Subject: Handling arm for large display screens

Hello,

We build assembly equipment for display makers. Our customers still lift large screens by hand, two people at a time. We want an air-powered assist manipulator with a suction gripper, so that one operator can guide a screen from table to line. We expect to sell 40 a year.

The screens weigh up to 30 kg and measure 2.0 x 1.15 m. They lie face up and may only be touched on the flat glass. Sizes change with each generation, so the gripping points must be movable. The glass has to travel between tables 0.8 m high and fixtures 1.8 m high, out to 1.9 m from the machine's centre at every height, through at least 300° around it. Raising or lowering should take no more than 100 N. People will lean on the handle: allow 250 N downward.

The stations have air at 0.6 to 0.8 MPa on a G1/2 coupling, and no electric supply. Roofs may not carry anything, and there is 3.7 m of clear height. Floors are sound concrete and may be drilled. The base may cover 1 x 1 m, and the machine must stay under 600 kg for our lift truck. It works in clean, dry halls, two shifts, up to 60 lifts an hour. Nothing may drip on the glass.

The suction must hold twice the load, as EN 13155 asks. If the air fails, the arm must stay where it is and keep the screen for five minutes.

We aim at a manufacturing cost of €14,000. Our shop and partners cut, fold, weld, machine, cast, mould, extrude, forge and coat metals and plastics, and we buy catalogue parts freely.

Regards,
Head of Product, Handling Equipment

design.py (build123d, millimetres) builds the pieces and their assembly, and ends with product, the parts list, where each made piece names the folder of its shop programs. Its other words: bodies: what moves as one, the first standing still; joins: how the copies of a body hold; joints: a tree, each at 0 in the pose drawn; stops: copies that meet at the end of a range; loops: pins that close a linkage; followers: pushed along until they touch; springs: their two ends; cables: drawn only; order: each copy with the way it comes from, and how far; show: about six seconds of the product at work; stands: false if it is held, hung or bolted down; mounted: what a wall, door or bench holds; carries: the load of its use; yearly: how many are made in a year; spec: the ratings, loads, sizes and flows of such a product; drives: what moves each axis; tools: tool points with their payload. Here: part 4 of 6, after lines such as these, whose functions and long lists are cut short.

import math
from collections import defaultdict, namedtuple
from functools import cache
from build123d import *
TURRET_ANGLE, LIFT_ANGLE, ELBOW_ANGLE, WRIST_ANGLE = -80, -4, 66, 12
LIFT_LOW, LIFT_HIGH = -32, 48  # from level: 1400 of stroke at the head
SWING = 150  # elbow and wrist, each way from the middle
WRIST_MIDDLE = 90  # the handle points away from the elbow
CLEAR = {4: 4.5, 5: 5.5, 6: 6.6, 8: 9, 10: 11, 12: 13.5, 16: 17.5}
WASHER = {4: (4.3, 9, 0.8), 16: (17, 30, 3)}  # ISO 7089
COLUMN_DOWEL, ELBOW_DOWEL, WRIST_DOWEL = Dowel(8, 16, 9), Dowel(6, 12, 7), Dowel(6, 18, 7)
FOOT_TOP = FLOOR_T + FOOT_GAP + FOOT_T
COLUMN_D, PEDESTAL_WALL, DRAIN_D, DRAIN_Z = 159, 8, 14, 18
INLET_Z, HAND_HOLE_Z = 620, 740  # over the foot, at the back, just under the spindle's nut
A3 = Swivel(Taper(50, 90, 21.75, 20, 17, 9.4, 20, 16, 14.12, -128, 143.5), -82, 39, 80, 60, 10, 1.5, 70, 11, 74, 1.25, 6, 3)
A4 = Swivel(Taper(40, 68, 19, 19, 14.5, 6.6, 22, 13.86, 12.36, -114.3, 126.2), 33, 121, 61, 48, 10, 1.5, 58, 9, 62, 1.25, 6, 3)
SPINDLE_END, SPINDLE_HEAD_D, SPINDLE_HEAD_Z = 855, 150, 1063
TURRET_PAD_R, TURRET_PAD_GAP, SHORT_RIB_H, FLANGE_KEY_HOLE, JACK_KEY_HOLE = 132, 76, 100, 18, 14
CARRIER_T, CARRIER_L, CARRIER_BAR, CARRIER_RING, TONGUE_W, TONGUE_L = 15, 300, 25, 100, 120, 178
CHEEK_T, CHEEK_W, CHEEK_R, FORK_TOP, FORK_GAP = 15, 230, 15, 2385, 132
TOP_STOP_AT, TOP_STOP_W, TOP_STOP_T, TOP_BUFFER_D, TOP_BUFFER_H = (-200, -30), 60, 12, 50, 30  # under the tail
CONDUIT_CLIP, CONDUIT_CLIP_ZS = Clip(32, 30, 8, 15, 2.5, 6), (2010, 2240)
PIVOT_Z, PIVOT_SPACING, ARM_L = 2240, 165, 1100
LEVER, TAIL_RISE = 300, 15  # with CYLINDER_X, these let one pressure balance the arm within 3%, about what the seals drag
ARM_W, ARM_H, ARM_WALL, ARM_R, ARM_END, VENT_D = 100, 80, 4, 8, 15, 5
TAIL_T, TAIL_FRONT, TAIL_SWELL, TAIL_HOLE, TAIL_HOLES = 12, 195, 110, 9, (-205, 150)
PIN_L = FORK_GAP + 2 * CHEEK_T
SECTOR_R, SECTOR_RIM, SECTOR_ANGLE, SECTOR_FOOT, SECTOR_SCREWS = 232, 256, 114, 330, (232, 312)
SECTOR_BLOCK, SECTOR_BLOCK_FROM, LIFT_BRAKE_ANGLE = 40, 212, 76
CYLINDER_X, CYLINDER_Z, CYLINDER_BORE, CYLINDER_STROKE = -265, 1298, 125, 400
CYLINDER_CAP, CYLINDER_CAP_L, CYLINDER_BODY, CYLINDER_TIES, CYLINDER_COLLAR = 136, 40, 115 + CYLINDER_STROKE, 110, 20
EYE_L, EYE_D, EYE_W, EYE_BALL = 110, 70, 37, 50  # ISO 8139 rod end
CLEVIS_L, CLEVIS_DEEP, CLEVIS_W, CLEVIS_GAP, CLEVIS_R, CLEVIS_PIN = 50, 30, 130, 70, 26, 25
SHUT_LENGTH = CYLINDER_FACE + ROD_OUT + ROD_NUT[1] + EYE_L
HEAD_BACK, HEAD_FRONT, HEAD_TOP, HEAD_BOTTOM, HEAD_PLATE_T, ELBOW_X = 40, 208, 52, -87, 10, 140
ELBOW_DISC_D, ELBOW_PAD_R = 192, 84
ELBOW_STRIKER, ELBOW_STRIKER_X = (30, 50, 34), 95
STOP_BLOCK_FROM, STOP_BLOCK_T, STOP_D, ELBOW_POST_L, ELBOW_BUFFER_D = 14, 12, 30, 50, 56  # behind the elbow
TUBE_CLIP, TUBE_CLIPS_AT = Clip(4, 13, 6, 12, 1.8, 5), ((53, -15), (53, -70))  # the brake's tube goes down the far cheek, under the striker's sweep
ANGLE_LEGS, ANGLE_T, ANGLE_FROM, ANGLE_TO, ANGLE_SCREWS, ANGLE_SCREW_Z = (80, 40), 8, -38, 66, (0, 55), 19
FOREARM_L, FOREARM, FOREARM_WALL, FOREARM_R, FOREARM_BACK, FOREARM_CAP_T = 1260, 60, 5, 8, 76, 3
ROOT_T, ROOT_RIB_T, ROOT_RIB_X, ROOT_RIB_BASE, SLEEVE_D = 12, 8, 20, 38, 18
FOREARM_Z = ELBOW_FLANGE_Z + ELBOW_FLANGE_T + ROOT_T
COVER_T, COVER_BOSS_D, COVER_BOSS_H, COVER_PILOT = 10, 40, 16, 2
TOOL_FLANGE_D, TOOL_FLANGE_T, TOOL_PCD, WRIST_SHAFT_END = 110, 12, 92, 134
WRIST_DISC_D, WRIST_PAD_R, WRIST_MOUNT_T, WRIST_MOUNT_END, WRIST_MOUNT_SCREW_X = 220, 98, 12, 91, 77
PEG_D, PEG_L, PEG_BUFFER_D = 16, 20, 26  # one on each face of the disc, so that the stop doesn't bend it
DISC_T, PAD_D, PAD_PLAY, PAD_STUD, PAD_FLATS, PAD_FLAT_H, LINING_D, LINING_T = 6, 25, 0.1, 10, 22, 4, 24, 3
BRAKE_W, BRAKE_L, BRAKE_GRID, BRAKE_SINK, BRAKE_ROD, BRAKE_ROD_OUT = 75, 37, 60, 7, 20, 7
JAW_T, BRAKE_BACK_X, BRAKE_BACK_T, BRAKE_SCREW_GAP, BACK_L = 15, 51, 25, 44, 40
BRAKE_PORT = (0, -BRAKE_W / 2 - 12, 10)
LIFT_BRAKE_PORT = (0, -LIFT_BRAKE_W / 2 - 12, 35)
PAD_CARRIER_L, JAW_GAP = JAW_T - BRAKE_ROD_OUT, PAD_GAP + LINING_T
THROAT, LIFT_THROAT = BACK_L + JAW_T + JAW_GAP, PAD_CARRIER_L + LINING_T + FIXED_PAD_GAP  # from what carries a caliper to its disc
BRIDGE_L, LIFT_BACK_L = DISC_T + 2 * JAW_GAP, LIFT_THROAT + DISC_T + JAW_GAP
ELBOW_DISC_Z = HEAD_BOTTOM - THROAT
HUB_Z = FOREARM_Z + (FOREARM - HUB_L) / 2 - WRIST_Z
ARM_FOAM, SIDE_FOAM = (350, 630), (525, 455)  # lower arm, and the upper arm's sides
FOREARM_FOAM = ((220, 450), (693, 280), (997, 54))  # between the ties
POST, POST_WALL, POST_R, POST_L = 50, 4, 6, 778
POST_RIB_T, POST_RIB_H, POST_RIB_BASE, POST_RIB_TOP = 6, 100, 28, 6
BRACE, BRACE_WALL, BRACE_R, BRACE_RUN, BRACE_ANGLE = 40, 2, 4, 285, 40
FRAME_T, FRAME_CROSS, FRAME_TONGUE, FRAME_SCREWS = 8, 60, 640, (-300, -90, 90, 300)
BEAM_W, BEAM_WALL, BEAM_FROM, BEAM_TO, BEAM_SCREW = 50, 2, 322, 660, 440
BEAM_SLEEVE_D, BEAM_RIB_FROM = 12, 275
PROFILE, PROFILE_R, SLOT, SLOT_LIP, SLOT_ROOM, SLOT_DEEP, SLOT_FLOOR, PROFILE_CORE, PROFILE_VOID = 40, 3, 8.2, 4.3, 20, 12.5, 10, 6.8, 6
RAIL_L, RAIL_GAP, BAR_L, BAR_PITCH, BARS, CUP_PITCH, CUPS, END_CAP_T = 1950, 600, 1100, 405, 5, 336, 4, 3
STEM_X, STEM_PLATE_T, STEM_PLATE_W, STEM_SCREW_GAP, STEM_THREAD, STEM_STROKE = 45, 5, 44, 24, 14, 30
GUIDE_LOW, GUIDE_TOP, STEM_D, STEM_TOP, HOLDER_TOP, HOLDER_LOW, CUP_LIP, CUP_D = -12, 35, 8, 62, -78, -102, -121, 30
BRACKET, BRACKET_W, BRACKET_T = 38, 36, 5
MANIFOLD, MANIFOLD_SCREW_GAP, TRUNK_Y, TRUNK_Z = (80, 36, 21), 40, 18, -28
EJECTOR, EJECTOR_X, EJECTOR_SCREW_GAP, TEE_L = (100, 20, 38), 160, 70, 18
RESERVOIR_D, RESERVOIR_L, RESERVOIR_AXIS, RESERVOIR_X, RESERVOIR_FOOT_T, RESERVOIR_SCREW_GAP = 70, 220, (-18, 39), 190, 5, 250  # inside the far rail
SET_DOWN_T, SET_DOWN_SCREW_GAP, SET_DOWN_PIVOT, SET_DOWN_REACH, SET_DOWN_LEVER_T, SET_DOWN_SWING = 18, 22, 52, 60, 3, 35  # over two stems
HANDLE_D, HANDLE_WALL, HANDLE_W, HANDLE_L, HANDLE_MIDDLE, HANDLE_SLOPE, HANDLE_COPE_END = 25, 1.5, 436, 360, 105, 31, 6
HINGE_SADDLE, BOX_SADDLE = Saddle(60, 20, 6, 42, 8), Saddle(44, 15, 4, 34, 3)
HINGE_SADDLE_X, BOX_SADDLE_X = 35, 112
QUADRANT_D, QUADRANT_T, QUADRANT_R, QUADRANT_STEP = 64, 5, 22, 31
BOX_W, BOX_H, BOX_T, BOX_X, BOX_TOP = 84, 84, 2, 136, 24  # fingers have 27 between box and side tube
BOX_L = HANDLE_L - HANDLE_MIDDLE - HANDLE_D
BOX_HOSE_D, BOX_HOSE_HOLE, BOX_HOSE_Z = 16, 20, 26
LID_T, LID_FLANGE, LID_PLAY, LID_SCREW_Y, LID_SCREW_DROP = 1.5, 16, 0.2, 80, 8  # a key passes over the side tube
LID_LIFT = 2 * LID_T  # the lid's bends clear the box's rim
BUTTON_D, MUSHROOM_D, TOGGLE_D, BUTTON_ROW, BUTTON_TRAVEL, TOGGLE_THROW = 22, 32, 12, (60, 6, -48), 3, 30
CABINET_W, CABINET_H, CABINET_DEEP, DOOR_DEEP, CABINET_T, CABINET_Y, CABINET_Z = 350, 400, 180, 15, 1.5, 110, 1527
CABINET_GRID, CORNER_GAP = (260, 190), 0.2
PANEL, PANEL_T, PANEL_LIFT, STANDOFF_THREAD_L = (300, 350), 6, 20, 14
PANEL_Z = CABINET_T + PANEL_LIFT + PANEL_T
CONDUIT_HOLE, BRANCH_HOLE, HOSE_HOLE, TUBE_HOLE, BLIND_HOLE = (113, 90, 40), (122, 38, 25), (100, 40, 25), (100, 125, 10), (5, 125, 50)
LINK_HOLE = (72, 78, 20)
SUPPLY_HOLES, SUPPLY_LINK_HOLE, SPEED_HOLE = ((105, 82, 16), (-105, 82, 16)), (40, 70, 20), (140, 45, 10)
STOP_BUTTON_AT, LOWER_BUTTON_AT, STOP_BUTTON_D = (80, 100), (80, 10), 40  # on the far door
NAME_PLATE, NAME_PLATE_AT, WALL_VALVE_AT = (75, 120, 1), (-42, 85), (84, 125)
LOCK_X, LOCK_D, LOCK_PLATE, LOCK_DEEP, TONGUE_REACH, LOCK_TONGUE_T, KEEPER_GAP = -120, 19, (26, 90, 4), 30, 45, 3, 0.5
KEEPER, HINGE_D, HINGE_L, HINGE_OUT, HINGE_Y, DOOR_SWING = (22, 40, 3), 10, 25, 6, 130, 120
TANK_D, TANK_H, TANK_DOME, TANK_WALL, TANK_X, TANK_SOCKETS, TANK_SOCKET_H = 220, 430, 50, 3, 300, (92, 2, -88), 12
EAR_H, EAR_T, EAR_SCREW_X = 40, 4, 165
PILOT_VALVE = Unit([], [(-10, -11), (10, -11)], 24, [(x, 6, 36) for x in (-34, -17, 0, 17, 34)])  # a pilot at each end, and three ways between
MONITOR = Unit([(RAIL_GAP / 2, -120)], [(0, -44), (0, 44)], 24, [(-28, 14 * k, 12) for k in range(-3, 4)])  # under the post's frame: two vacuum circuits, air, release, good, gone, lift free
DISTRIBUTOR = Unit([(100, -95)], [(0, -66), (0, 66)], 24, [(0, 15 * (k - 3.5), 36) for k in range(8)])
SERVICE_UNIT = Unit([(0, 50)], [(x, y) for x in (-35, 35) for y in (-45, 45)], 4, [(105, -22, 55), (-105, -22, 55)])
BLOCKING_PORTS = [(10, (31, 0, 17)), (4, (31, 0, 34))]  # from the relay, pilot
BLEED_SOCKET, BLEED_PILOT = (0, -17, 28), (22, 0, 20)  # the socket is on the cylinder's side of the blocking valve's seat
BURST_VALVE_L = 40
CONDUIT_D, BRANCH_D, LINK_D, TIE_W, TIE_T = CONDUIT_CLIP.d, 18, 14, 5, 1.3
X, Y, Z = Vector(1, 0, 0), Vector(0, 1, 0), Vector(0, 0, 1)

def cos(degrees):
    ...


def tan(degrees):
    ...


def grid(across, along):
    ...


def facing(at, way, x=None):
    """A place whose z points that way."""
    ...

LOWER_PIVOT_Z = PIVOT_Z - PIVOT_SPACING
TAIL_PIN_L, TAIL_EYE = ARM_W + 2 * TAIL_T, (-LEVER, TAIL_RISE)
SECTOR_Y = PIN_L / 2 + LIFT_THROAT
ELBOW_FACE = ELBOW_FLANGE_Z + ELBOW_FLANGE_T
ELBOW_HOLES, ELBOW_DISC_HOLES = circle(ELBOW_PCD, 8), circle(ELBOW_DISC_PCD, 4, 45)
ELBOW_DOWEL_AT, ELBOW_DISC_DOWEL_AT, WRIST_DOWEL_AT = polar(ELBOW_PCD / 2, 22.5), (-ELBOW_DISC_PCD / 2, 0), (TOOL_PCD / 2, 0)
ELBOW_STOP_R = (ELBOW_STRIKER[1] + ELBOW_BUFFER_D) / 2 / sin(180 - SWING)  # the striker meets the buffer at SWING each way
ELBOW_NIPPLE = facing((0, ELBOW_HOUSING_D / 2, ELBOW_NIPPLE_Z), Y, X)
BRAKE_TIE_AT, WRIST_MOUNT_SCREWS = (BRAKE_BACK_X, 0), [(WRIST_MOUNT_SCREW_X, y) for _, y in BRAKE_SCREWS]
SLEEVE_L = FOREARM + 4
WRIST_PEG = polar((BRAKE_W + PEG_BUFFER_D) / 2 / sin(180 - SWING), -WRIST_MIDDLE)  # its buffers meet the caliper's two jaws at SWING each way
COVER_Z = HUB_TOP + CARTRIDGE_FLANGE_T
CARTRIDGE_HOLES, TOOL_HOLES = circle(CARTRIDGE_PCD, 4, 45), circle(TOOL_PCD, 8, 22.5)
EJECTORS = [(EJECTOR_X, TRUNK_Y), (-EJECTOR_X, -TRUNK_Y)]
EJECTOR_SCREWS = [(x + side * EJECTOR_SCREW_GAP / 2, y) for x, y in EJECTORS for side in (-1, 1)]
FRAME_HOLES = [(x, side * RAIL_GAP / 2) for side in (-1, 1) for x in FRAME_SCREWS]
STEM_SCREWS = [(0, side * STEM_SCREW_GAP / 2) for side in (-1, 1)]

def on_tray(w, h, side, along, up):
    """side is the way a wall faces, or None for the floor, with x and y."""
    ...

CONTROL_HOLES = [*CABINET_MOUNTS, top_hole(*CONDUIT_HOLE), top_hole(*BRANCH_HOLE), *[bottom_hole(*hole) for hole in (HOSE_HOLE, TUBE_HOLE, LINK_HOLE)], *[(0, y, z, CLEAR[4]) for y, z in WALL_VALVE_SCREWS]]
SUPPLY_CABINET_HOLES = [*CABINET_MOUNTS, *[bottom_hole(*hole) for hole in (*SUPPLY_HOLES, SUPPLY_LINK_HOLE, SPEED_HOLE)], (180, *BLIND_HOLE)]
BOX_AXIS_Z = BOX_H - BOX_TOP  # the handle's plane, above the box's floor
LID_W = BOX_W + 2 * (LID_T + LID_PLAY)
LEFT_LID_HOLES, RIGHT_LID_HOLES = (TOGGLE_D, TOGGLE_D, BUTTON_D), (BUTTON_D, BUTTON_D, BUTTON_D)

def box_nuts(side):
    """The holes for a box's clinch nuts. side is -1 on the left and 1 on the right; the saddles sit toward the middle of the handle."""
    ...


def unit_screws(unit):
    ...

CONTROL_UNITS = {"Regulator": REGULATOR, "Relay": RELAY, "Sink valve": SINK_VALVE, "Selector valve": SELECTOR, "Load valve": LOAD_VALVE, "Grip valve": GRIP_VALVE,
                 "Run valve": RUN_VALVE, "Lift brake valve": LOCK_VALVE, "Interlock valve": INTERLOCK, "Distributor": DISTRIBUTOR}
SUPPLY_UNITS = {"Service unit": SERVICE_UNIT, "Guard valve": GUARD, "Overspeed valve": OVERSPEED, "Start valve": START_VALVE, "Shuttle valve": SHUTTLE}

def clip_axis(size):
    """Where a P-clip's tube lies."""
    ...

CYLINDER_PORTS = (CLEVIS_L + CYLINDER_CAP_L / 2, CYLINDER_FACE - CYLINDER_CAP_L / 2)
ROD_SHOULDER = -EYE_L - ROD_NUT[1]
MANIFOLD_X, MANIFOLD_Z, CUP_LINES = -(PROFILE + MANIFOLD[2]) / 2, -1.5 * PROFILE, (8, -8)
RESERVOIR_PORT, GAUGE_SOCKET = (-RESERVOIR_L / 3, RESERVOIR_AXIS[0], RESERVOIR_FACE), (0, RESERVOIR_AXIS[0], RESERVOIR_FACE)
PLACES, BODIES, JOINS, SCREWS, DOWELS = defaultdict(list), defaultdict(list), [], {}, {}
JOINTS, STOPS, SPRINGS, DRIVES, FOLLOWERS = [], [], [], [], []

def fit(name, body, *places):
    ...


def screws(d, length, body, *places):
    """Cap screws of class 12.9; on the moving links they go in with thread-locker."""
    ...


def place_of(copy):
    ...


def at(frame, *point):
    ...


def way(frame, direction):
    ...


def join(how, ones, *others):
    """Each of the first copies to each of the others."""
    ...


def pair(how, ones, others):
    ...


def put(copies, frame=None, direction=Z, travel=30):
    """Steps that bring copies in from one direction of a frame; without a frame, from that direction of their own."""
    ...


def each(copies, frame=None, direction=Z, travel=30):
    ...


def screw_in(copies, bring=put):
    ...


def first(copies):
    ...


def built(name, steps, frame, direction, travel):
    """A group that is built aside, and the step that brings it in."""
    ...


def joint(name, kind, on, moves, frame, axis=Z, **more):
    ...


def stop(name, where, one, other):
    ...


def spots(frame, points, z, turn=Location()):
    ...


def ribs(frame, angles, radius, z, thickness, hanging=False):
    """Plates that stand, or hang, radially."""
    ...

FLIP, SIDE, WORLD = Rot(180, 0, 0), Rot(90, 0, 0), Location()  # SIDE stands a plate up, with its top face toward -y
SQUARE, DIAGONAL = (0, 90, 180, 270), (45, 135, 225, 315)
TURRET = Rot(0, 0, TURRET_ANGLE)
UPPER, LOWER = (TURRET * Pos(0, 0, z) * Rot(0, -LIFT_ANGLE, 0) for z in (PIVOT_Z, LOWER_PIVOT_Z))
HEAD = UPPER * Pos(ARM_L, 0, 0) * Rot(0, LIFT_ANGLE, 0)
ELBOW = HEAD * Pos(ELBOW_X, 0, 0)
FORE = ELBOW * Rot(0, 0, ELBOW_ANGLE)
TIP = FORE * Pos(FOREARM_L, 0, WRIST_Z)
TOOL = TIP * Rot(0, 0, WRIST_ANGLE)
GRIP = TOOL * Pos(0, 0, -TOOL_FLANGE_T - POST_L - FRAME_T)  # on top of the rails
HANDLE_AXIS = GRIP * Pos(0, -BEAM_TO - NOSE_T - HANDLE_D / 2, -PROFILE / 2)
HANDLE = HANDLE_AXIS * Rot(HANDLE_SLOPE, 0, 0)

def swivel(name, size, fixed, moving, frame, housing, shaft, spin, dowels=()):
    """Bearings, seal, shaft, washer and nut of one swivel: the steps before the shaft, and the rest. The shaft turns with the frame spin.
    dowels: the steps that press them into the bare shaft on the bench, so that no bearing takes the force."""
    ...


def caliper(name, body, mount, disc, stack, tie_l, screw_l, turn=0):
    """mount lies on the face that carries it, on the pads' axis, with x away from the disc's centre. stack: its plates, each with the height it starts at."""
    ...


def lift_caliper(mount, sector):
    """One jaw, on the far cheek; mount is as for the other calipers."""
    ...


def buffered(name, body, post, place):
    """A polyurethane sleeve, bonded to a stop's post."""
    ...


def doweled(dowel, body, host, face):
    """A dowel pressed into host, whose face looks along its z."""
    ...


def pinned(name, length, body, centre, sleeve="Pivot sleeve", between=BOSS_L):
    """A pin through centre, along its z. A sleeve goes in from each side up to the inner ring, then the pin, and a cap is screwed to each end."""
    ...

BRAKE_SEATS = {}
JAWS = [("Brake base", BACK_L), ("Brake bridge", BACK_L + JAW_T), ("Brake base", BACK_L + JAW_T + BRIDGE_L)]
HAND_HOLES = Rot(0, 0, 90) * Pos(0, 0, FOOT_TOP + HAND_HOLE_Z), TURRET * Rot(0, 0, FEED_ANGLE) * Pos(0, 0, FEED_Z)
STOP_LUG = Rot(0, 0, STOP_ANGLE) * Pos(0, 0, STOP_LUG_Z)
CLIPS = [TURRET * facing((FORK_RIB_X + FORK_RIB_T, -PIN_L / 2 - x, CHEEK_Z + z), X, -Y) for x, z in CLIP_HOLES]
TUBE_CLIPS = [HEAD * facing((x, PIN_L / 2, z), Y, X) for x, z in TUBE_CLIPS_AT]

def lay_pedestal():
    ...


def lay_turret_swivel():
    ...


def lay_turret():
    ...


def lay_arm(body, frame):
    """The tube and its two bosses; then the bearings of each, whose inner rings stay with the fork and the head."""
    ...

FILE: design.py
def lay_arms():
    tube, _, welding, filling = lay_arm("lower arm", LOWER)
    face = LOWER * Pos(0, SECTOR_Y) * Rot(-90, 0, 0)
    block = fit("Sector block", "lower arm", face)
    join("weld", block, tube)
    stop("lift", LIFT_LOW - LIFT_ANGLE, tube[0], "Bumper-1")
    steps = [*built("lower arm", welding + put(block) + filling, TURRET, X, 200), *pinned("Pivot pin", PIN_L, "turret", TURRET * Pos(0, 0, LOWER_PIVOT_Z) * SIDE)]
    tube, bosses, welding, filling = lay_arm("upper arm", UPPER)
    tails = fit("Tail plate", "upper arm", UPPER * Pos(0, -ARM_W / 2) * SIDE, UPPER * Pos(0, ARM_W / 2 + TAIL_T) * SIDE)
    tie = fit("Tail tie", "upper arm", UPPER * Pos(TOP_STOP_AT[0], 0, TOP_STOP_AT[1]))
    join("weld", tails, tube, bosses[:1], tie)
    stop("lift", LIFT_HIGH - LIFT_ANGLE, tie[0], "Top buffer-1")
    welding += [*put(tails[:1], UPPER, -Y), *put(tails[1:], UPPER, Y), *put(tie, UPPER, -Z)]
    steps += [*built("upper arm", welding + filling, UPPER, X, 500), *pinned("Pivot pin", PIN_L, "turret", TURRET * Pos(0, 0, PIVOT_Z) * SIDE)]
    mount = TURRET * Pos(0, PIN_L / 2, LOWER_PIVOT_Z) * Rot(0, -LIFT_BRAKE_ANGLE, 0) * facing((SECTOR_R, 0, 0), Y, X)
    carrier, lining = fit("Lift pad carrier", "turret", mount), fit("Lift lining", "turret", mount * Pos(0, 0, PAD_CARRIER_L))
    pair("glue", lining, carrier)
    sector = fit("Brake sector", "lower arm", LOWER * Pos(0, SECTOR_Y + DISC_T) * SIDE)
    fixings = screws(16, 30, "lower arm", *spots(face, [(x, 0) for x in SECTOR_SCREWS], DISC_T))
    joint("lift", "hinge", "turret", "upper arm", UPPER, -Y, range=[LIFT_LOW - LIFT_ANGLE, LIFT_HIGH - LIFT_ANGLE])
    joint("lower pivot", "hinge", "turret", "lower arm", LOWER, -Y)
    joint("head pivot", "hinge", "upper arm", "head", HEAD, -Y)
    return steps + [*put(carrier, travel=12), *put(lining, travel=5), *put(sector, LOWER, Y, 60), *screw_in(fixings), *lift_caliper(mount, sector[0])]


EYE = Vector(-LEVER, 0, TAIL_RISE).rotate(Axis.Y, -LIFT_ANGLE) + Vector(-CYLINDER_X, 0, PIVOT_Z - CYLINDER_Z)  # from the clevis pin
CYLINDER = TURRET * Pos(CYLINDER_X, 0, CYLINDER_Z) * Rot(0, math.degrees(math.atan2(EYE.X, EYE.Z)), 0)
ROD = CYLINDER * Pos(0, 0, EYE.length)
VENT_PORT, ROD_PORT = (CYLINDER * facing((0, -CYLINDER_CAP / 2, z), -Y, X) for z in CYLINDER_PORTS)
BLEED = ROD_PORT * facing(BLEED_SOCKET, -Y, X)


def lay_cylinder():
    body, rod = fit("Lift cylinder", "cylinder", CYLINDER), fit("Lift rod", "piston", ROD)
    nut, end = fit("Rod nut", "piston", ROD * Pos(0, 0, ROD_SHOULDER)), fit("Rod end", "piston", ROD)
    eye = UPPER * SIDE * Pos(*TAIL_EYE)
    ball = fit("Rod end ball", "upper arm", eye)
    silencer, valve = fit("Silencer", "cylinder", VENT_PORT), fit("Blocking valve", "cylinder", ROD_PORT)
    burst, bleed = fit("Burst valve", "cylinder", ROD_PORT * facing(BLOCKING_PORTS[0][1], X)), fit("Bleed valve", "cylinder", BLEED)
    join("press", burst, valve)
    clevis_pin, clip = fit("Clevis pin", "cylinder", CYLINDER * SIDE), fit("Clevis clip", "cylinder", CYLINDER * SIDE * Pos(0, 0, -CLEVIS_W / 2 - 1.3))
    join("snap", clip, clevis_pin)
    joint("clevis", "hinge", "turret", "cylinder", CYLINDER, -Y)
    joint("stroke", "slide", "cylinder", "piston", CYLINDER, range=[round(SHUT_LENGTH - EYE.length, 2), round(SHUT_LENGTH + CYLINDER_STROKE - EYE.length, 2)])
    # 6.9 kN at 0.6 MPa and 9.2 kN at 0.8 MPa on the level tail; torque and load both fall with the cosine of the lift.
    # When the air fails the blocking valve holds the weight, and the spring brake's 626 N m the 324 N m by which the payload changes it.
    # The speed is the fastest lowering by hand; a rise of more than 26 degrees a second, 0.5 m/s, trips the overspeed valve.
    DRIVES.append({"joint": "lift", "by": body + rod, "rated": 2060, "peak": 2750, "speed": 40, "brake": True})
    unit = [*first(body + rod), *put(nut, travel=60), *put(end + ball, ROD, Z, 50), *put(silencer + valve), *put(burst, travel=6), *put(bleed, travel=8)]
    return [*built("lift cylinder", unit, TURRET, -X, 120), *put(clevis_pin, travel=CLEVIS_W + 10), *put(clip, None, -Z, 8), *pinned("Tail pin", TAIL_PIN_L, "upper arm", eye, "Eye spacer", EYE_W)]


CONTROL, SUPPLY = (TURRET * Rot(0, 0, turn) * Pos(0, -CABINET_Y, CABINET_Z) * SIDE for turn in (0, 180))
TANK = TURRET * Pos(TANK_X, 0, CABINET_Z)
WALL_VALVE = CONTROL * facing((CABINET_W / 2 - CABINET_T, WALL_VALVE_AT[0], WALL_VALVE_AT[1] + PILOT_VALVE.screws[0][1]), -X, Y)
TANK_PORTS = [TANK * facing((TANK_D / 2 + TANK_SOCKET_H, 0, z), X, -Z) for z in TANK_SOCKETS]
TANK_OUTLET = TANK * facing((0, 0, -TANK_H / 2 - TANK_SOCKET_H), -Z, -Y)


def lay_tank():
    tank = fit("Tank", "turret", TANK)
    fittings = [copy for name, port in zip(("Tank plug", "Safety valve", "Tank inlet"), TANK_PORTS) for copy in fit(name, "turret", port)]
    ears = screws(8, 20, "turret", *[TURRET * facing((EAR_SCREW_X, y, CABINET_Z + z), y * Y) for y, z in grid(TONGUE_W + 2 * EAR_T, CABINET_GRID[1])])
    return [*built("tank", [*first(tank), *each(fittings[::-1][:1] + fittings[:2]), *put(fit("Tank outlet", "turret", TANK_OUTLET))], TURRET, X, 60), *screw_in(ears)]


DOOR_FACE = Pos(0, 0, CABINET_DEEP + DOOR_DEEP)


def lay_door_button(kind, spot):
    seat, name = SUPPLY * DOOR_FACE * Pos(spot), f"{kind.lower()} button"
    valve, cap = fit(f"{kind} valve", "supply door", seat), fit(f"{kind} cap", name, seat)
    joint(name, "slide", "supply door", name, seat, -Z, range=[0, BUTTON_TRAVEL], holds_by=valve + cap if kind == "Stop" else "hand")
    return [*put(valve + cap, seat, Z, 50), *put(fit("Button nut", "supply door", seat * Pos(0, 0, -CABINET_T) * FLIP), travel=45)]


def lay_door(name, cabinet, frame):
    side, latch, front = f"{name} door", f"{name} lock", frame * DOOR_FACE
    knuckles = [frame * facing((CABINET_W / 2 + HINGE_OUT, y, CABINET_DEEP), Y, X) for y in (-HINGE_Y, HINGE_Y)]
    door, pins, sockets = fit("Supply door" if frame is SUPPLY else "Door", side, front * FLIP), fit("Hinge pin", "turret", *knuckles), fit("Hinge socket", side, *knuckles)
    lock = front * Pos(LOCK_X, 0)
    housing, handle = fit("Lock housing", side, lock), fit("Lock handle", latch, lock)
    nut, tongue = fit("Lock nut", side, lock * Pos(0, 0, -CABINET_T) * FLIP), fit("Lock tongue", latch, lock * Pos(0, 0, 3 - LOCK_DEEP))
    keeper = fit("Lock keeper", "turret", front * Pos(CABINET_T - CABINET_W / 2, 0, 3 - LOCK_DEEP + LOCK_TONGUE_T + KEEPER_GAP))
    join("weld", cabinet, pins, keeper)  # TIG
    join("weld", door, sockets)
    clips = fit("Hinge clip", "turret", *[knuckle * Pos(0, 0, HINGE_L + 0.25) for knuckle in knuckles])
    pair("snap", clips, pins)
    joint(side, "hinge", "turret", side, knuckles[0], range=[0, DOOR_SWING], after={latch: 90}, holds_by=tongue + keeper)
    joint(latch, "hinge", side, latch, lock, range=[0, 90], holds_by=handle + housing)
    stop(side, 0, door[0], cabinet[0])
    stop(side, DOOR_SWING, sockets[0], pins[0])
    leaf = [*first(door), *put(sockets, frame, X), *put(housing + handle, travel=35), *put(nut), *put(tongue, frame, -Z, 8),
            *put(fit("Washer M4", latch, lock * Pos(0, 0, 3 - LOCK_DEEP) * FLIP), travel=5), *screw_in(screws(4, 8, latch, lock * Pos(0, 0, 3 - LOCK_DEEP - WASHER[4][2]) * FLIP))]
    if frame is SUPPLY:
        leaf += lay_door_button("Stop", STOP_BUTTON_AT) + lay_door_button("Lower", LOWER_BUTTON_AT)
    hang = [{"group": side, "steps": leaf}, {"put": [f"@{side}"], "path": [way(frame, 32 * Y), way(frame, 60 * Z)]}, *put(clips, travel=5)]
    return [*put(pins, frame, X), *put(keeper, frame, Z)], hang


def lay_cabinet(name, frame, holes, units):
    cabinet = fit(f"{name} cabinet", "turret", frame)
    welding, hang = lay_door(name.lower(), cabinet, frame)
    shell = [*first(cabinet), *welding]
    for *spot, d in holes:
        if d > CLEAR[8]:
            rubber = fit(f"Grommet {d}", "turret", frame * on_tray(CABINET_W, CABINET_H, *spot))
            join("snap", rubber, cabinet)
            shell += put(rubber, travel=8)
    board = fit(f"{name} panel", "turret", frame * Pos(0, 0, PANEL_Z - PANEL_T))
    fitted = first(board)
    for piece, unit in units.items():
        fitted += put(fit(piece, "turret", *spots(frame, unit.at, PANEL_Z)))
        fitted += screw_in(screws(4, 30 if unit.grip > 10 else 10, "turret", *spots(frame, unit_screws(unit), PANEL_Z + unit.grip)))
    spacers = fit("Panel spacer", "turret", *spots(frame, grid(*CABINET_GRID), CABINET_T))
    fixings = screws(8, 16, "turret", *spots(frame, grid(*CABINET_GRID), PANEL_Z))
    return [*built(f"{name} cabinet", shell, frame, Z, 40), *put(spacers), *built(f"{name} panel", fitted, frame, Z, 200), *screw_in(fixings)], hang


def lay_cabinets():
    supply, supply_door = lay_cabinet("Supply", SUPPLY, SUPPLY_CABINET_HOLES, SUPPLY_UNITS)
    control, control_door = lay_cabinet("Control", CONTROL, CONTROL_HOLES, CONTROL_UNITS)
    valve, nuts = fit("Brake valve", "turret", WALL_VALVE), fit("Nut M4", "turret", *spots(WALL_VALVE, PILOT_VALVE.screws, PILOT_VALVE.grip))
    fixings = screws(4, 30, "turret", *spots(WALL_VALVE, PILOT_VALVE.screws, -CABINET_T, FLIP))
    plate = fit("Name plate", "turret", CONTROL * facing((CABINET_W / 2, *NAME_PLATE_AT), X, Y))
    join("glue", plate, ["Control cabinet-1"])
    return [*supply, *supply_door, *control, *put(valve, CONTROL, Z, 80), *screw_in(fixings), *put(nuts, travel=8), *put(plate, travel=5), *control_door]


def lay_head():
    housing = fit("Elbow housing", "head", ELBOW)
    plates = fit("Head plate", "head", ELBOW * Pos(0, 0, HEAD_BOTTOM), ELBOW * Pos(0, 0, HEAD_TOP - HEAD_PLATE_T))
    front = fit("Head front", "head", HEAD * facing((HEAD_FRONT - HEAD_PLATE_T, 0, HEAD_BOTTOM + HEAD_PLATE_T), X, Y))
    cheeks = fit("Head cheek", "head", HEAD * Pos(0, -FORK_GAP / 2) * SIDE) + fit("Far head cheek", "head", HEAD * Pos(0, PIN_L / 2) * SIDE)
    join("weld", plates, housing, front, cheeks)
    join("weld", front, cheeks)
    stay = fit("Head stay", "head", HEAD * Pos(0, 0, -PIVOT_SPACING / 2) * SIDE)
    stay_screws = screws(8, 30, "head", *[HEAD * facing((0, side * PIN_L / 2, -PIVOT_SPACING / 2), side * Y) for side in (-1, 1)])
    angle = fit("Brake angle", "head", HEAD * Pos(HEAD_FRONT, 0, HEAD_BOTTOM) * SIDE)
    angle_screws = screws(8, 16, "head", *[HEAD * facing((HEAD_FRONT + ANGLE_T, y, HEAD_BOTTOM + ANGLE_SCREW_Z), X) for y in ANGLE_SCREWS])
    shaft, disc = fit("Elbow shaft", "forearm", FORE), fit("Elbow disc", "forearm", FORE * Pos(0, 0, ELBOW_DISC_Z - DISC_T))
    seat = HEAD * Pos(0, 0, HEAD_TOP - STOP_BLOCK_T)
    block, post = fit("Stop block", "head", seat), fit("Elbow post", "head", seat * Pos(ELBOW_X - ELBOW_STOP_R, 0))
    join("weld", block, plates[1:], cheeks, post)
    buffer = buffered("Elbow buffer", "head", post, place_of(post[0]) * Pos(0, 0, STOP_BLOCK_T))
    disc_screws = screws(8, 20, "forearm", *spots(FORE, ELBOW_DISC_HOLES, ELBOW_DISC_Z - DISC_T, FLIP))
    ends = [-SWING - ELBOW_ANGLE, SWING - ELBOW_ANGLE]  # folded far, the cup frame can reach the column: the operator steers it clear
    joint("elbow", "hinge", "head", "forearm", ELBOW, range=ends)
    for end in ends:
        stop("elbow", end, "Elbow striker-1", buffer[0])
    dowels = [*doweled(ELBOW_DOWEL, "forearm", shaft[0], FORE * Pos(*ELBOW_DOWEL_AT, ELBOW_FACE)), *doweled(ELBOW_DOWEL, "forearm", shaft[0], FORE * Pos(*ELBOW_DISC_DOWEL_AT, ELBOW_DISC_Z) * FLIP)]
    seating, shafting = swivel("Elbow", A3, "head", "forearm", ELBOW, housing, shaft, FORE, dowels)
    head = [*first(housing), *put(plates[:1], HEAD, -Z), *put(plates[1:]), *put(front), *put(cheeks[:1], HEAD, -Y), *put(cheeks[1:], HEAD, Y), *put(block), *put(post), *put(buffer, travel=45),
            *put(stay, HEAD, -X, 60), *screw_in(stay_screws), *seating, *shafting, *put(fit("Grease nipple", "head", ELBOW * ELBOW_NIPPLE), travel=35), *put(angle, HEAD, X), *screw_in(angle_screws),
            *put(disc, HEAD, -Z, 20), *screw_in(disc_screws), *caliper("elbow", "head", ELBOW * facing((ELBOW_PAD_R, 0, HEAD_BOTTOM), -Z, X), disc[0], [("Brake back", 0), *JAWS], 60, 100)]
    return [*built("head", head, UPPER, X, 150), *pinned("Pivot pin", PIN_L, "head", HEAD * SIDE), *pinned("Pivot pin", PIN_L, "head", HEAD * Pos(0, 0, -PIVOT_SPACING) * SIDE * Rot(0, 0, 60))]


WRIST_MOUNT = TIP * facing((-WRIST_PAD_R, 0, DISC_T + THROAT), -Z, -X)


def lay_forearm():
    flange, tube = fit("Root flange", "forearm", FORE * Pos(0, 0, FOREARM_Z) * FLIP), fit("Forearm tube", "forearm", FORE * Pos(0, 0, FOREARM_Z + FOREARM / 2))
    long_holes = [ELBOW_HOLES[0], ELBOW_HOLES[4]]
    sleeves = fit("Crush sleeve", "forearm", *spots(FORE, long_holes, FOREARM_Z))
    webs = fit("Root rib", "forearm", *[place for x in (-ROOT_RIB_X, ROOT_RIB_X) for place in ribs(FORE * Pos(x, 0), (90, 270), FOREARM / 2, FOREARM_Z, ROOT_RIB_T)])
    cap = fit("Forearm cap", "forearm", place_of(tube[0]) * facing((-FOREARM_BACK, 0, 0), -X, Y))
    hub, pad = fit("Wrist hub", "forearm", TIP), fit("Wrist brake mount", "forearm", WRIST_MOUNT)
    striker = fit("Elbow striker", "forearm", FORE * Pos(ELBOW_STRIKER_X, 0, FOREARM_Z))
    join("weld", tube, flange, sleeves, webs, cap, hub, pad, striker)
    join("weld", flange, webs)
    weldment = [*first(tube), *put(flange, FORE, -Z), *put(sleeves, travel=65), *put(webs, None, X), *put(cap), *put(hub, FORE, X), *put(pad + striker, FORE, -Z)]
    short = screws(10, 25, "forearm", *spots(FORE, [hole for hole in ELBOW_HOLES if hole not in long_holes], FOREARM_Z))
    long = screws(10, 90, "forearm", *spots(FORE, long_holes, FOREARM_Z + SLEEVE_L))
    cartridge, shaft = fit("Wrist cartridge", "forearm", TIP), fit("Wrist shaft", "tool", TOOL)
    cover, nipple = fit("Wrist cover", "forearm", TIP * Pos(0, 0, COVER_Z)), fit("Grease nipple", "forearm", TIP * Pos(0, 0, COVER_Z + COVER_T + COVER_BOSS_H))
    seating, shafting = swivel("Wrist", A4, "forearm", "tool", TIP, cartridge, shaft, TOOL)
    # The wrist is built before the forearm goes up: for the shaft, the cartridge's flange lies on the press's table
    wrist = [*built("wrist cartridge", first(cartridge) + seating, TIP, Z, 120), *shafting, *put(cover), *screw_in(screws(5, 30, "forearm", *spots(TIP, CARTRIDGE_HOLES, COVER_Z + COVER_T))), *put(nipple),
             *doweled(WRIST_DOWEL, "tool", shaft[0], TOOL * Pos(*WRIST_DOWEL_AT, DISC_T) * FLIP)]
    return [*built("forearm", weldment + wrist, FORE, Z, 40), *screw_in(short), *screw_in(long)]


def slot_fixings(length, grip, *faces):
    """A screw through grip and a nut in the slot, at each place on a profile's face; x runs along the slot."""
    return fit("Slot nut", "tool", *[face * Pos(0, 0, -SLOT_LIP) for face in faces]), screws(6, length, "tool", *[face * Pos(0, 0, grip) for face in faces])


def plugged(tube, host, *ports):
    """Plugs for push-in ports that no tube uses; the ports are in host's own frame."""
    plugs = fit(f"Plug {tube}", "tool", *[place_of(host) * port for port in ports])
    join("press", plugs, [host])
    return put(plugs, travel=6)


POST_MONITOR = GRIP * Pos(MONITOR.at[0]) * FLIP


def lay_post():
    flange, tube = fit("Tool flange", "tool", TOOL * Pos(0, 0, -TOOL_FLANGE_T)), fit("Post tube", "tool", GRIP * Pos(0, 0, FRAME_T))
    webs = fit("Post rib", "tool", *ribs(TOOL, SQUARE, POST / 2, -TOOL_FLANGE_T, POST_RIB_T, True))
    head = FRAME_T + BRACE_RUN * tan(BRACE_ANGLE) - BRACE / 2 / cos(BRACE_ANGLE)
    braces = fit("Brace", "tool", *[GRIP * Rot(0, 0, a) * Pos(POST / 2, 0, head) * Rot(0, BRACE_ANGLE, 0) * SIDE for a in SQUARE])
    frame, beam = fit("Post frame", "tool", GRIP), fit("Handle beam", "tool", GRIP * Pos(0, 0, -PROFILE / 2) * SIDE)
    nose = fit("Nose plate", "tool", place_of(beam[0]) * Pos(0, 0, BEAM_TO))
    join("weld", tube, flange, webs, braces, frame)
    join("weld", flange, webs)
    join("weld", frame, braces, beam)
    sleeve = fit("Beam sleeve", "tool", GRIP * Pos(0, -BEAM_SCREW, -PROFILE))
    join("weld", beam, nose, sleeve)
    # Two ribs lead a hand's force on the handle from the beam into the brace
    keels = fit("Post rib", "tool", *[GRIP * facing((x, -BEAM_RIB_FROM, FRAME_T), X, Z) for x in (BRACE / 2, -BRACE / 2 - POST_RIB_T)])
    join("weld", keels, frame, braces[3:])
    ejectors = fit("Ejector", "tool", *spots(GRIP, EJECTORS, 0))
    ejector_screws = screws(4, 45, "tool", *spots(GRIP, EJECTOR_SCREWS, -EJECTOR[2], FLIP))
    post = [*first(frame), *put(tube), *put(braces, None, Y, 60), *put(keels, GRIP), *put(flange), *put(webs, None, X), *put(beam, GRIP, -Z), *put(sleeve, GRIP, -Z, 45), *put(nose),
            *put(ejectors, GRIP, -Z), *screw_in(ejector_screws),
            *put(fit("Vacuum monitor", "tool", POST_MONITOR)), *screw_in(screws(4, 30, "tool", *spots(POST_MONITOR, MONITOR.screws, MONITOR.grip)))]
    over, under = TOOL * Pos(*WRIST_PEG, DISC_T), TOOL * Pos(WRIST_PEG) * FLIP
    disc, pegs = fit("Wrist disc", "tool", TOOL), fit("Stop sleeve", "tool", over, under)
    buffers = [sleeve for peg in pegs for sleeve in buffered("Wrist buffer", "tool", [peg], place_of(peg))]
    pegging = [*first(disc), *put(pegs[:1]), *put(buffers[:1]), *screw_in(screws(8, 55, "tool", over * Pos(0, 0, PEG_L))),
               *put(pegs[1:]), *put(fit("Nut M8", "tool", under * Pos(0, 0, PEG_L)), travel=12), *put(buffers[1:])]
    jaw = f"Brake base-{len(PLACES['Brake base']) + 1}"
    braking = caliper("wrist", "forearm", WRIST_MOUNT, disc[0], [("Wrist brake flange", WRIST_MOUNT_T), ("Brake bridge", 2 * WRIST_MOUNT_T), *JAWS], 70, 85, 180)
    ends = [WRIST_MIDDLE - SWING - WRIST_ANGLE, WRIST_MIDDLE + SWING - WRIST_ANGLE]
    joint("wrist", "hinge", "forearm", "tool", TIP, range=ends)
    for end in ends:
        stop("wrist", end, buffers[0], jaw)
    return [*built("wrist disc", pegging, TOOL, -Z, 30), *built("post", post, TOOL, -Z, 30), *screw_in(screws(8, 30, "tool", *spots(TOOL, TOOL_HOLES, -TOOL_FLANGE_T, FLIP)), each),
            *braking, *screw_in(screws(8, 20, "forearm", *spots(WRIST_MOUNT, WRIST_MOUNT_SCREWS, 2 * WRIST_MOUNT_T)))]


BAR_FRAMES = [GRIP * Pos(k * BAR_PITCH, 0) * Rot(0, 0, 180 * (k < 0)) for k in range(-(BARS // 2), BARS // 2 + 1)]  # the stems lie toward +x of each
CUP_YS = [(k - (CUPS - 1) / 2) * CUP_PITCH for k in range(CUPS)]
STEM_Z = -2 * PROFILE - STEM_PLATE_T
SET_DOWN_SEATS = [frame * facing((PROFILE / 2, CUP_YS[1] + SET_DOWN_REACH, MANIFOLD_Z), X, Y) for frame in (BAR_FRAMES[0], BAR_FRAMES[-1])]
RESERVOIRS = [GRIP * facing((side * RESERVOIR_X, (RAIL_GAP - PROFILE) / 2, -PROFILE / 2), -Y, X) for side in (1, -1)]


def lay_stem(seat):
    name = f"stem {len(PLACES['Stem']) + 1}"
    guide, spring = fit("Stem guide", "tool", seat), fit("Stem spring", "tool", seat * Pos(0, 0, HOLDER_TOP))
    stem, cup = fit("Stem", name, seat), fit("Cup", name, seat)
    join("snap", cup, stem)
    joint(name, "slide", "tool", name, seat, range=[0, STEM_STROKE])
    SPRINGS.append({"copy": spring[0], "from": [name, at(seat, 0, 0, HOLDER_TOP)], "to": ["tool", at(seat, 0, 0, GUIDE_LOW)]})
    return put(guide + stem + spring, seat, -Z, 70), cup, fit("Stem nut", "tool", seat * Pos(0, 0, STEM_PLATE_T))


def lay_set_down(seat, stem):
    """A valve whose lever lies on a stem's tip. A hanging screen draws the stem right out, so only a support under the screen can lift the lever."""
    name = f"set-down {len(PLACES['Set-down valve']) + 1}"
    tip = Vector(SET_DOWN_REACH + 2.5, MANIFOLD_Z + SET_DOWN_PIVOT - STEM_Z - STEM_TOP)
    rest = math.degrees(math.atan2(tip.Y, tip.X) - math.asin(SET_DOWN_LEVER_T / 2 / tip.length))
    pivot = seat * Pos(0, SET_DOWN_PIVOT)
    valve, lever = fit("Set-down valve", "tool", seat), fit("Set-down lever", name, pivot * Rot(0, 0, rest))
    joint(name, "hinge", "tool", name, pivot * Pos(0, 0, SET_DOWN_T), -Z, range=[0, SET_DOWN_SWING])
    FOLLOWERS.append({"joint": name, "between": [lever[0], stem], "toward": -1})
    nuts, fixings = slot_fixings(30, SET_DOWN_T, *spots(seat, [(side * SET_DOWN_SCREW_GAP / 2, 0) for side in (-1, 1)], 0))
    return nuts, [*put(valve + lever, seat), *screw_in(fixings)]


def lay_reservoirs():
    nuts, fixings = slot_fixings(16, RESERVOIR_FOOT_T, *[seat * Pos(side * RESERVOIR_SCREW_GAP / 2, 0) for seat in RESERVOIRS for side in (-1, 1)])
    return nuts, [*put(fit("Vacuum reservoir", "tool", *RESERVOIRS)), *screw_in(fixings), *put(fit("Vacuum gauge", "tool", *[seat * Pos(GAUGE_SOCKET) for seat in RESERVOIRS]))]

def lay_cup_frame():
    rail_ys = (-RAIL_GAP / 2, RAIL_GAP / 2)
    rails = fit("Rail", "tool", *[GRIP * facing((0, y, -PROFILE / 2), X, Y) for y in rail_ys])
    rail_nuts, top_screws = slot_fixings(20, FRAME_T, *spots(GRIP, FRAME_HOLES, 0))
    beam_nut, beam_screw = slot_fixings(60, FRAME_T + PROFILE, GRIP * facing((0, -BEAM_SCREW, -PROFILE), Z, Y))
    bars, bar_steps, crossings, crossing_screws = [], [], [], []
    for frame in BAR_FRAMES:
        middle = frame is BAR_FRAMES[BARS // 2]
        bar = fit("Cross bar", "tool", frame * Pos(0, 0, -1.5 * PROFILE) * SIDE)
        stem_nuts, stem_screws = slot_fixings(16, STEM_PLATE_T, *[frame * facing((0, y + dy, -2 * PROFILE), -Z, Y) for y in CUP_YS for _, dy in STEM_SCREWS])
        side_nuts, side_screws = slot_fixings(30, MANIFOLD[2], *[frame * facing((-PROFILE / 2, side * MANIFOLD_SCREW_GAP / 2, MANIFOLD_Z), -X, Y) for side in (-1, 1)])
        bar_nuts = stem_nuts + side_nuts + (beam_nut if middle else [])
        for y in rail_ys:
            toward = 1 if middle else -1  # clear of the post's frame
            over = GRIP * facing((at(GRIP.inverse() * frame, 0, 0, 0)[0], y + toward * PROFILE / 2, -PROFILE), Z, toward * Y)
            under = frame * facing((PROFILE / 2, y, -PROFILE), X, -Z)
            for corner in [under] if middle and y < 0 else [over, under]:  # the leg along x lies on the bar, the leg along z on the rail
                crossings += fit("Corner bracket", "tool", corner)
                on_bar, on_rail = corner * Pos(PROFILE / 2, 0) * Rot(0, 0, 90 * (corner is under)), corner * facing((0, 0, PROFILE / 2), X, Y if corner is over else Z)
                nuts, fixings = slot_fixings(16, BRACKET_T, on_bar, on_rail)
                bar_nuts, rail_nuts, crossing_screws = bar_nuts + nuts[:1], rail_nuts + nuts[1:], crossing_screws + fixings
        plates = fit("Stem plate", "tool", *[frame * Pos(0, y, STEM_Z) for y in CUP_YS])
        stems = [lay_stem(frame * Pos(STEM_X, y, STEM_Z)) for y in CUP_YS]
        caps = fit("End cap", "tool", *[place_of(bar[0]) * turn * Pos(0, 0, BAR_L / 2) for turn in (WORLD, FLIP)])
        join("press", caps, bar)
        manifold = fit("Manifold", "tool", frame)
        last = frame is BAR_FRAMES[0] or frame is BAR_FRAMES[-1]
        plugs = plugged(8, manifold[0], *[facing((MANIFOLD_X + TEE_L, side * TRUNK_Y, TRUNK_Z), X) for side in (-1, 1)]) if last else []
        valve_nuts, valve = lay_set_down(SET_DOWN_SEATS[bool(bars)], f"Stem-{len(bars) * CUPS + 2}") if last else ([], [])
        steps = [*first(bar), *put(bar_nuts + valve_nuts, frame, Y, BAR_L), *put(caps), *put(plates, frame, -Z), *screw_in(stem_screws), *put(manifold, frame, -X), *screw_in(side_screws), *plugs,
                 *[move for moves, _, _ in stems for move in moves], *put([nut[0] for _, _, nut in stems], travel=60), *put([cup[0] for _, cup, _ in stems], frame, -Z, 12), *valve]
        bar_steps += built(f"cup bar {len(bars) + 1}", steps, GRIP, -Z, 30)
        bars += bar
    rail_steps = []
    reservoir_nuts, reservoirs = lay_reservoirs()
    for rail, y in zip(rails, rail_ys):
        nuts = [nut for nut in rail_nuts + reservoir_nuts if at(GRIP.inverse() * place_of(nut), 0, 0, 0)[1] * y > 0]
        caps = fit("End cap", "tool", *[place_of(rail) * turn * Pos(0, 0, RAIL_L / 2) for turn in (WORLD, FLIP)])
        join("press", caps, [rail])
        rail_steps += built(f"rail {len(rail_steps) // 2 + 1}", [*first([rail]), *put(nuts, GRIP, X, RAIL_L), *put(caps), *(reservoirs if y > 0 else [])], GRIP, -Z, 60)
    return [*rail_steps, *screw_in(top_screws), *bar_steps, *put(crossings, None, X + Z, 20), *screw_in(crossing_screws, each), *screw_in(beam_screw)]


BOXES = [HANDLE * Pos(side * BOX_X, -(HANDLE_L + HANDLE_MIDDLE) / 2, -BOX_AXIS_Z) for side in (-1, 1)]
LID_Z = BOX_H + LID_LIFT


def lay_control(seat, d):
    """Toggle 1 has a detent for run and stop; toggle 2, which starts, springs back."""
    if d == BUTTON_D:
        valve = fit("Button valve", "tool", seat)
        name = f"button {len(PLACES['Button valve'])}"
        mover = fit("Mushroom cap" if name == "button 2" else "Button cap", name, seat)
        joint(name, "slide", "tool", name, seat, -Z, range=[0, BUTTON_TRAVEL], holds_by="hand")
    else:
        starts = "Toggle valve" in PLACES
        name, kind = ("toggle 2", "Start toggle") if starts else ("toggle 1", "Toggle")
        valve, mover = fit(f"{kind} valve", "tool", seat), fit(f"{kind} lever", name, seat * Pos(0, 0, 7) * Rot(-TOGGLE_THROW / 2, 0, 0))
        joint(name, "hinge", "tool", name, seat * Pos(0, 0, 7), X, range=[0, TOGGLE_THROW], holds_by="hand" if starts else valve + mover)
    return [*put(valve + mover, seat, Z, 50), *put(fit("Button nut" if d == BUTTON_D else "Toggle nut", "tool", seat * Pos(0, 0, -LID_T) * FLIP), travel=45)]


def clamp(name, size, seat, tube, screw_l):
    """A saddle at seat, with its x toward the screw heads; the plate or wall that it is screwed to is the clamp's other half."""
    saddles = fit(name, "tool", seat * Pos(0, 0, -size.t / 2))
    join("clamp", saddles, [tube])
    return [*put(saddles, None, X), *screw_in(screws(size.screw, screw_l, "tool", *[seat * facing((size.seat, side * size.gap / 2, 0), X) for side in (-1, 1)]))]


def lay_handle():
    ends = fit("Handle end", "tool", HANDLE, HANDLE * Pos(0, -HANDLE_L) * Rot(0, 0, 180))
    sides = fit("Handle side", "tool", *[HANDLE * Pos(side * HANDLE_W / 2, -HANDLE_L / 2) * Rot(0, 0, -90 * side) for side in (-1, 1)])
    rung = fit("Handle rung", "tool", HANDLE * Pos(0, -HANDLE_MIDDLE) * SIDE)
    outside = HINGE_SADDLE_X + HINGE_SADDLE.t / 2
    quadrant = fit("Quadrant", "tool", HANDLE * facing((-outside - QUADRANT_T, 0, 0), X, -Y) * Pos(0, 0, QUADRANT_T) * FLIP)
    join("weld", sides, ends, rung)  # TIG
    join("weld", quadrant, ends[:1])
    frame = [*first(ends[:1]), *put(quadrant, HANDLE, -X, 190), *put(sides[:1], HANDLE, -X), *put(rung, HANDLE, X), *put(sides[1:], HANDLE, X), *put(ends[1:], HANDLE, -Y)]
    for name, box, side, holes in zip(("Left", "Right"), BOXES, (-1, 1), (LEFT_LID_HOLES, RIGHT_LID_HOLES)):
        shell, cover = fit(f"{name} box", "tool", box), fit(f"{name} lid", "tool", box * Pos(0, 0, LID_Z) * Rot(0, 180, 0))
        rubber = fit("Box grommet", "tool", box * facing((0, BOX_L / 2, BOX_HOSE_Z), Y))
        nuts = fit("Clinch nut", "tool", *[box * on_tray(BOX_W, BOX_L, *spot) * Pos(0, 0, -BOX_T) * FLIP for *spot, _ in box_nuts(side)])
        join("snap", rubber, shell)
        join("press", nuts, shell)
        controls = first(cover) + [move for y, d in zip(BUTTON_ROW, holes) for move in lay_control(box * Pos(0, y, LID_Z), d)]
        lid_screws = screws(4, 6, "tool", *[box * facing((x, y, BOX_H - LID_SCREW_DROP), x * X) for x, y in grid(LID_W, 2 * LID_SCREW_Y)])
        frame += built(f"{name} box", [*first(shell), *put(nuts, travel=5), *put(rubber, travel=8), *built(f"{name} lid", controls, box, Z, 60), *screw_in(lid_screws)], box, Z, 25)
        for y, out, tube in ((-HANDLE_MIDDLE, Y, rung[0]), (-HANDLE_L, -Y, ends[1])):
            frame += clamp("Box saddle", BOX_SADDLE, HANDLE * facing((side * BOX_SADDLE_X, y, 0), X, out), tube, 20)
    steps = built("handle", frame, GRIP, -Y, 40)
    for side in (-1, 1):
        steps += clamp("Hinge saddle", HINGE_SADDLE, HANDLE_AXIS * facing((side * HINGE_SADDLE_X, 0, 0), X, -Y), ends[0], 30)
    return steps + screw_in(screws(6, 20, "tool", HANDLE_AXIS * facing((-outside - QUADRANT_T, -QUADRANT_R, 0), -X)))


def lay_padding():
    low = fit("Arm foam", "lower arm", LOWER * facing((ARM_FOAM[0], 0, 0), X, Y))
    flanks = fit("Side foam", "upper arm", *[UPPER * facing((SIDE_FOAM[0] + SIDE_FOAM[1] / 2, side * ARM_W / 2, 0), side * Y, X) for side in (-1, 1)])
    fore = [copy for x, length in FOREARM_FOAM for copy in fit(f"Forearm foam {length}", "forearm", FORE * facing((x, 0, FOREARM_Z + FOREARM / 2), X, Y))]
    tip = fit("Wrist foam", "forearm", TIP * Pos(0, 0, HUB_Z + 4))
    for foam, host in ((low, "Arm tube-1"), (flanks, "Arm tube-2"), (fore, "Forearm tube-1"), (tip, "Wrist hub-1")):
        join("glue", foam, [host])
    return [*put(low + fore, None, -Y, 95), *put(flanks), *put(tip, None, X)]


ARM_TIE, FOREARM_TIES, POST_TIES, POST_TIE_ASIDE, BEAM_TIE = 510, (680, 985), (-173, -482), 12, 595


def lay_ties():
    arm = fit("Arm tie", "upper arm", UPPER * facing((ARM_TIE, 0, 0), X, Y))
    fore = fit("Forearm tie", "forearm", *[FORE * facing((x, 0, FOREARM_Z + FOREARM / 2), X, Y) for x in FOREARM_TIES])
    post = fit("Post tie", "tool", *[TOOL * Pos(0, 0, z) * Rot(0, 0, 180) for z in POST_TIES])
    beam = fit("Beam tie", "tool", GRIP * Pos(0, -BEAM_TIE, (FRAME_T - PROFILE) / 2) * SIDE)
    for ties, tube in ((arm, "Arm tube-2"), (fore, "Forearm tube-1"), (post, "Post tube-1"), (beam, "Post frame-1")):
        join("tie", ties, [tube])
    clips = [*put(fit("Conduit clip", "turret", *CLIPS)), *screw_in(screws(6, 12, "turret", *[clip * Pos(0, 0, CONDUIT_CLIP.t) for clip in CLIPS])),
             *put(fit("Tube clip", "head", *TUBE_CLIPS)), *screw_in(screws(5, 12, "head", *[clip * Pos(0, 0, TUBE_CLIP.t) for clip in TUBE_CLIPS]))]
    return [*clips, {"put": arm + fore + post + beam, "in_place": "tied"}]


ORDER = lay_pedestal() + lay_turret_swivel() + lay_turret() + lay_arms() + lay_head() + lay_cylinder() + lay_tank() + lay_cabinets()
ORDER += lay_forearm() + lay_post() + lay_cup_frame() + lay_handle() + lay_padding() + lay_ties()


# Tubes and conduit

def tube(d, finish, *legs):
    """legs: (body, frame, point) or (body, frame, point, direction); a missing direction follows the points on either side."""
    points = [Vector(at(frame, *point)) for _, frame, point, *_ in legs]
    through = []
    for k, (body, frame, _, *given) in enumerate(legs):
        smooth = sum(((b - a).normalized() for a, b in zip(points[max(k - 1, 0):k + 1], points[max(k - 1, 0) + 1:k + 2])), Vector())
        through.append([body, list(points[k]), way(frame, Vector(given[0]).normalized()) if given else [round(v, 4) for v in smooth.normalized()]])
    return {"d": d, "finish": finish, "through": through}


def on(body, frame, *points):
    """Points on one body; three more numbers give a direction."""
    return [(body, frame, point[:3], *([point[3:]] if point[3:] else [])) for point in points]


def brake_port(name, body):
    return on(body, BRAKE_SEATS[name], (*BRAKE_PORT, 0, 1, 0))


def brake_link(name, body, *between):
    """From a tee at a brake's first cylinder to its second; the points between are in the first one's frame."""
    x, y, z = BRAKE_PORT
    return tube(4, "clear", *on(body, BRAKE_SEATS[name], (x, y - 10, z, 0, -1, 0), *between), *brake_port(f"{name} 2", body))


OVER_BEAM, CONDUIT_END = FRAME_T + CONDUIT_D / 2 + 0.5, 615


def main_lines():
    over_arm, over_forearm, off_post = (ARM_H + CONDUIT_D) / 2 + 0.5, FOREARM_Z + FOREARM + CONDUIT_D / 2 + 0.5, -(POST + CONDUIT_D) / 2 - 0.5
    top, bottom = CABINET_H / 2, -CABINET_H / 2
    inlet, outlet = ((x, SERVICE_UNIT.at[0][1] + y, PANEL_Z + z) for x, y, z in SERVICE_UNIT.ports)
    (_, (x, y, z)), (_, pilot) = BLOCKING_PORTS
    clipped = [leg for clip in CLIPS for leg in on("turret", clip, (*clip_axis(CONDUIT_CLIP), 0, -1, 0))]
    return [
        # From the upper clip, level with the pivot, the arch over the fork swings with the arm.
        # Behind the head it hangs in a loop: 1660 from tie to tie, of which the straight elbow takes 1520
        tube(CONDUIT_D, "black plastic", *on("turret", CONTROL, (CONDUIT_HOLE[0], top - 15, CONDUIT_HOLE[1], 0, 1, 0), (CONDUIT_HOLE[0], top + 8, CONDUIT_HOLE[1], 0, 1, 0)),
             *on("turret", TURRET, (88, -172, 1865)), *clipped,
             *on("upper arm", UPPER, (29, -127, 167), (33, -54, 230), (72, 37, 219), (167, 88, 112), (425, 4, 61), (ARM_TIE, 0, over_arm, 1, 0, 0), (836, -54, 69), (925, 62, 77)),
             *on("head", HEAD, (-199, 270, 63), (-163, 356, 119), (-79, 362, 209), (57, 288, 239)),
             *on("forearm", FORE, (304, 43, 214), (503, -8, 198), *[(x, 0, over_forearm, 1, 0, 0) for x in FOREARM_TIES], (1060, 0, 183), (1137, 0, 217),
                 (1240, 0, 247), (1337, -20, 226), (1395, -45, 155)),
             *on("tool", TOOL, (126, -98, 46), (91, -100, -41), (28, -70, -100), *[(-POST_TIE_ASIDE, off_post, z, 0, 0, -1) for z in POST_TIES], (-39, -72, -580), (-39, -160, -693), (-44, -232, -756)),
             *on("tool", GRIP, (-45, -325, 27), (-24, -435, 33), (-3, -530, 27), (0, -BEAM_TIE, OVER_BEAM, 0, -1, 0), (0, -CONDUIT_END, OVER_BEAM, 0, -1, 0))),
        tube(BRANCH_D, "black plastic", *on("turret", CONTROL, (BRANCH_HOLE[0], top - 15, BRANCH_HOLE[1], 0, 1, 0), (BRANCH_HOLE[0], top + 8, BRANCH_HOLE[1], 0, 1, 0)),
             *on("turret", TURRET, (70, -134, 1800), (-60, -138, 1832)), *on("cylinder", ROD_PORT, (115, 0, 22, -1, 0, 0))),
        tube(10, "blue plastic", *on("cylinder", ROD_PORT, (115, 0, 19, -1, 0, 0), (x + BURST_VALVE_L, y, z, -1, 0, 0))),
        tube(4, "blue plastic", *on("cylinder", ROD_PORT, (115, 2.5, 26, -1, 0, 0), (x + BURST_VALVE_L, *pilot[1:], -1, 0, 0), (*pilot, -1, 0, 0))),
        tube(4, "blue plastic", *on("cylinder", ROD_PORT, (115, -2.5, 26, -1, 0, 0)), *on("cylinder", BLEED, (*BLEED_PILOT, -1, 0, 0))),
        # The link between the cabinets hangs beside the tank's hose
        tube(LINK_D, "black plastic", *on("turret", CONTROL, (LINK_HOLE[0], bottom + 15, LINK_HOLE[1], 0, -1, 0), (LINK_HOLE[0], bottom - 8, LINK_HOLE[1], 0, -1, 0)),
             *on("turret", TURRET, (118, -186, 1270, 1, 0.15, -0.15), (188, -155, 1265), (212, -80, 1256), (180, 15, 1226), (95, 105, 1228), (-10, 168, 1256)),
             *on("turret", SUPPLY, (SUPPLY_LINK_HOLE[0], bottom - 8, SUPPLY_LINK_HOLE[1], 0, 1, 0), (SUPPLY_LINK_HOLE[0], bottom + 15, SUPPLY_LINK_HOLE[1], 0, 1, 0))),
        tube(18, "black rubber", *on("turret", TANK_OUTLET, (32, 0, 45, 1, 0, 0)), *on("turret", TURRET, (250, -105, 1232), (150, -136, 1250)),
             *on("turret", CONTROL, (HOSE_HOLE[0], bottom - 8, HOSE_HOLE[1], 0, 1, 0), (HOSE_HOLE[0], DISTRIBUTOR.at[0][1] - 90, HOSE_HOLE[1], 0, 1, 0))),
        tube(12, "blue plastic", *on("base", WORLD, (0, COLUMN_D / 2 - 26, FOOT_TOP + INLET_Z, 0, -1, 0), (0, 0, FOOT_TOP + INLET_Z + 70, 0, 0, 1), (0, 0, SPINDLE_END, 0, 0, 1)),
             *on("turret", HAND_HOLES[1], (0, 0, -70, 0, 0, 1), (COLUMN_D / 2 - 12, 0, 2, 1, 0, 0), (COLUMN_D / 2 + 10, 0, 2, 1, 0, 0)),
             *on("turret", SUPPLY, (inlet[0], bottom - 8, SUPPLY_HOLES[0][1], 0, 1, 0), (*inlet, 0, 1, 0))),
        tube(12, "clear", *on("turret", SUPPLY, (*outlet, 0, -1, 0), (outlet[0], bottom - 8, SUPPLY_HOLES[1][1], 0, -1, 0)), *on("turret", TURRET, (190, 140, 1235), (370, 50, 1262)),
             *on("turret", TANK_PORTS[2], (26, 0, 14, -1, 0, 0))),
    ]


def brake_lines():
    round_disc = (-30, -80, BRAKE_L + JAW_T + BRIDGE_L / 2)
    clipped = [leg for clip in TUBE_CLIPS for leg in on("head", clip, (*clip_axis(TUBE_CLIP), 0, 1, 0))]
    return [
        # The turret brake's tube twists in the spindle, where a full swing would drag it over the stop
        tube(4, "clear", *on("turret", WALL_VALVE, (*PILOT_VALVE.ports[1], 0, 0, 1)),
             *on("turret", CONTROL, (TUBE_HOLE[0], 0, TUBE_HOLE[1] + 10), (TUBE_HOLE[0], -CABINET_H / 2 + 10, TUBE_HOLE[1], 0, -1, 0), (TUBE_HOLE[0], -CABINET_H / 2 - 10, TUBE_HOLE[1], 0, -1, 0)),
             *on("turret", TURRET, (116, -218, 1297), (138, -150, 1300), (112, 0, 1285), (40, 130, 1272), (-50, 125, 1252)),
             *on("turret", HAND_HOLES[1], (COLUMN_D / 2 + 10, 0, -6.2, -1, 0, 0), (COLUMN_D / 2 - 12, 0, -6.2, -1, 0, 0), (11, 0, -80, 0, 0, -1)),
             *on("base", WORLD, (0, 11, SPINDLE_END - 10, 0, 0, -1)), *on("base", HAND_HOLES[0], (COLUMN_D / 2 - 12, 0, 0, 1, 0, 0), (COLUMN_D / 2 + 10, 0, 0, 1, 0, 0)),
             *on("base", STOP_LUG, (160, 25, -240), (200, -25, -150), (210, -TURRET_PAD_GAP / 2, -55)), *brake_port("turret brake", "base")),
        brake_link("turret brake", "base", (TURRET_PAD_GAP / 2, -85, BRAKE_PORT[2])),
        tube(4, "blue plastic", *on("turret", TURRET, (58, -128, 2290), (5, -128, 2372), (-45, -70, 2398), (-62, 75, 2398), (-70, 125, 2365), (-48, 134, 2330)), *on("turret", BRAKE_SEATS["lift brake"], (*LIFT_BRAKE_PORT, 0, 1, 0))),
        # The elbow brake's tube leaves the conduit on the upper arm, and passes under the head
        tube(4, "clear", *on("upper arm", UPPER, (925, 62, 77), (945, 95, 30), (1000, 135, 5)), *on("head", HEAD, (-25, 130, 28), (46, 95, 30)), *clipped,
             *on("head", HEAD, (74, 80, -112), (76, 40, -122), (74, -40, -120), (140, -105, -150), (190, -95, -195)), *brake_port("elbow brake", "head")),
        brake_link("elbow brake", "head", (-round_disc[0], *round_disc[1:])),
        tube(4, "clear", *on("forearm", FORE, (1010, -16, 166), (1075, -36, 150), (1110, -48, 80), (1125, -85, 5)), *brake_port("wrist brake", "forearm")),
        brake_link("wrist brake", "forearm", round_disc),
    ]
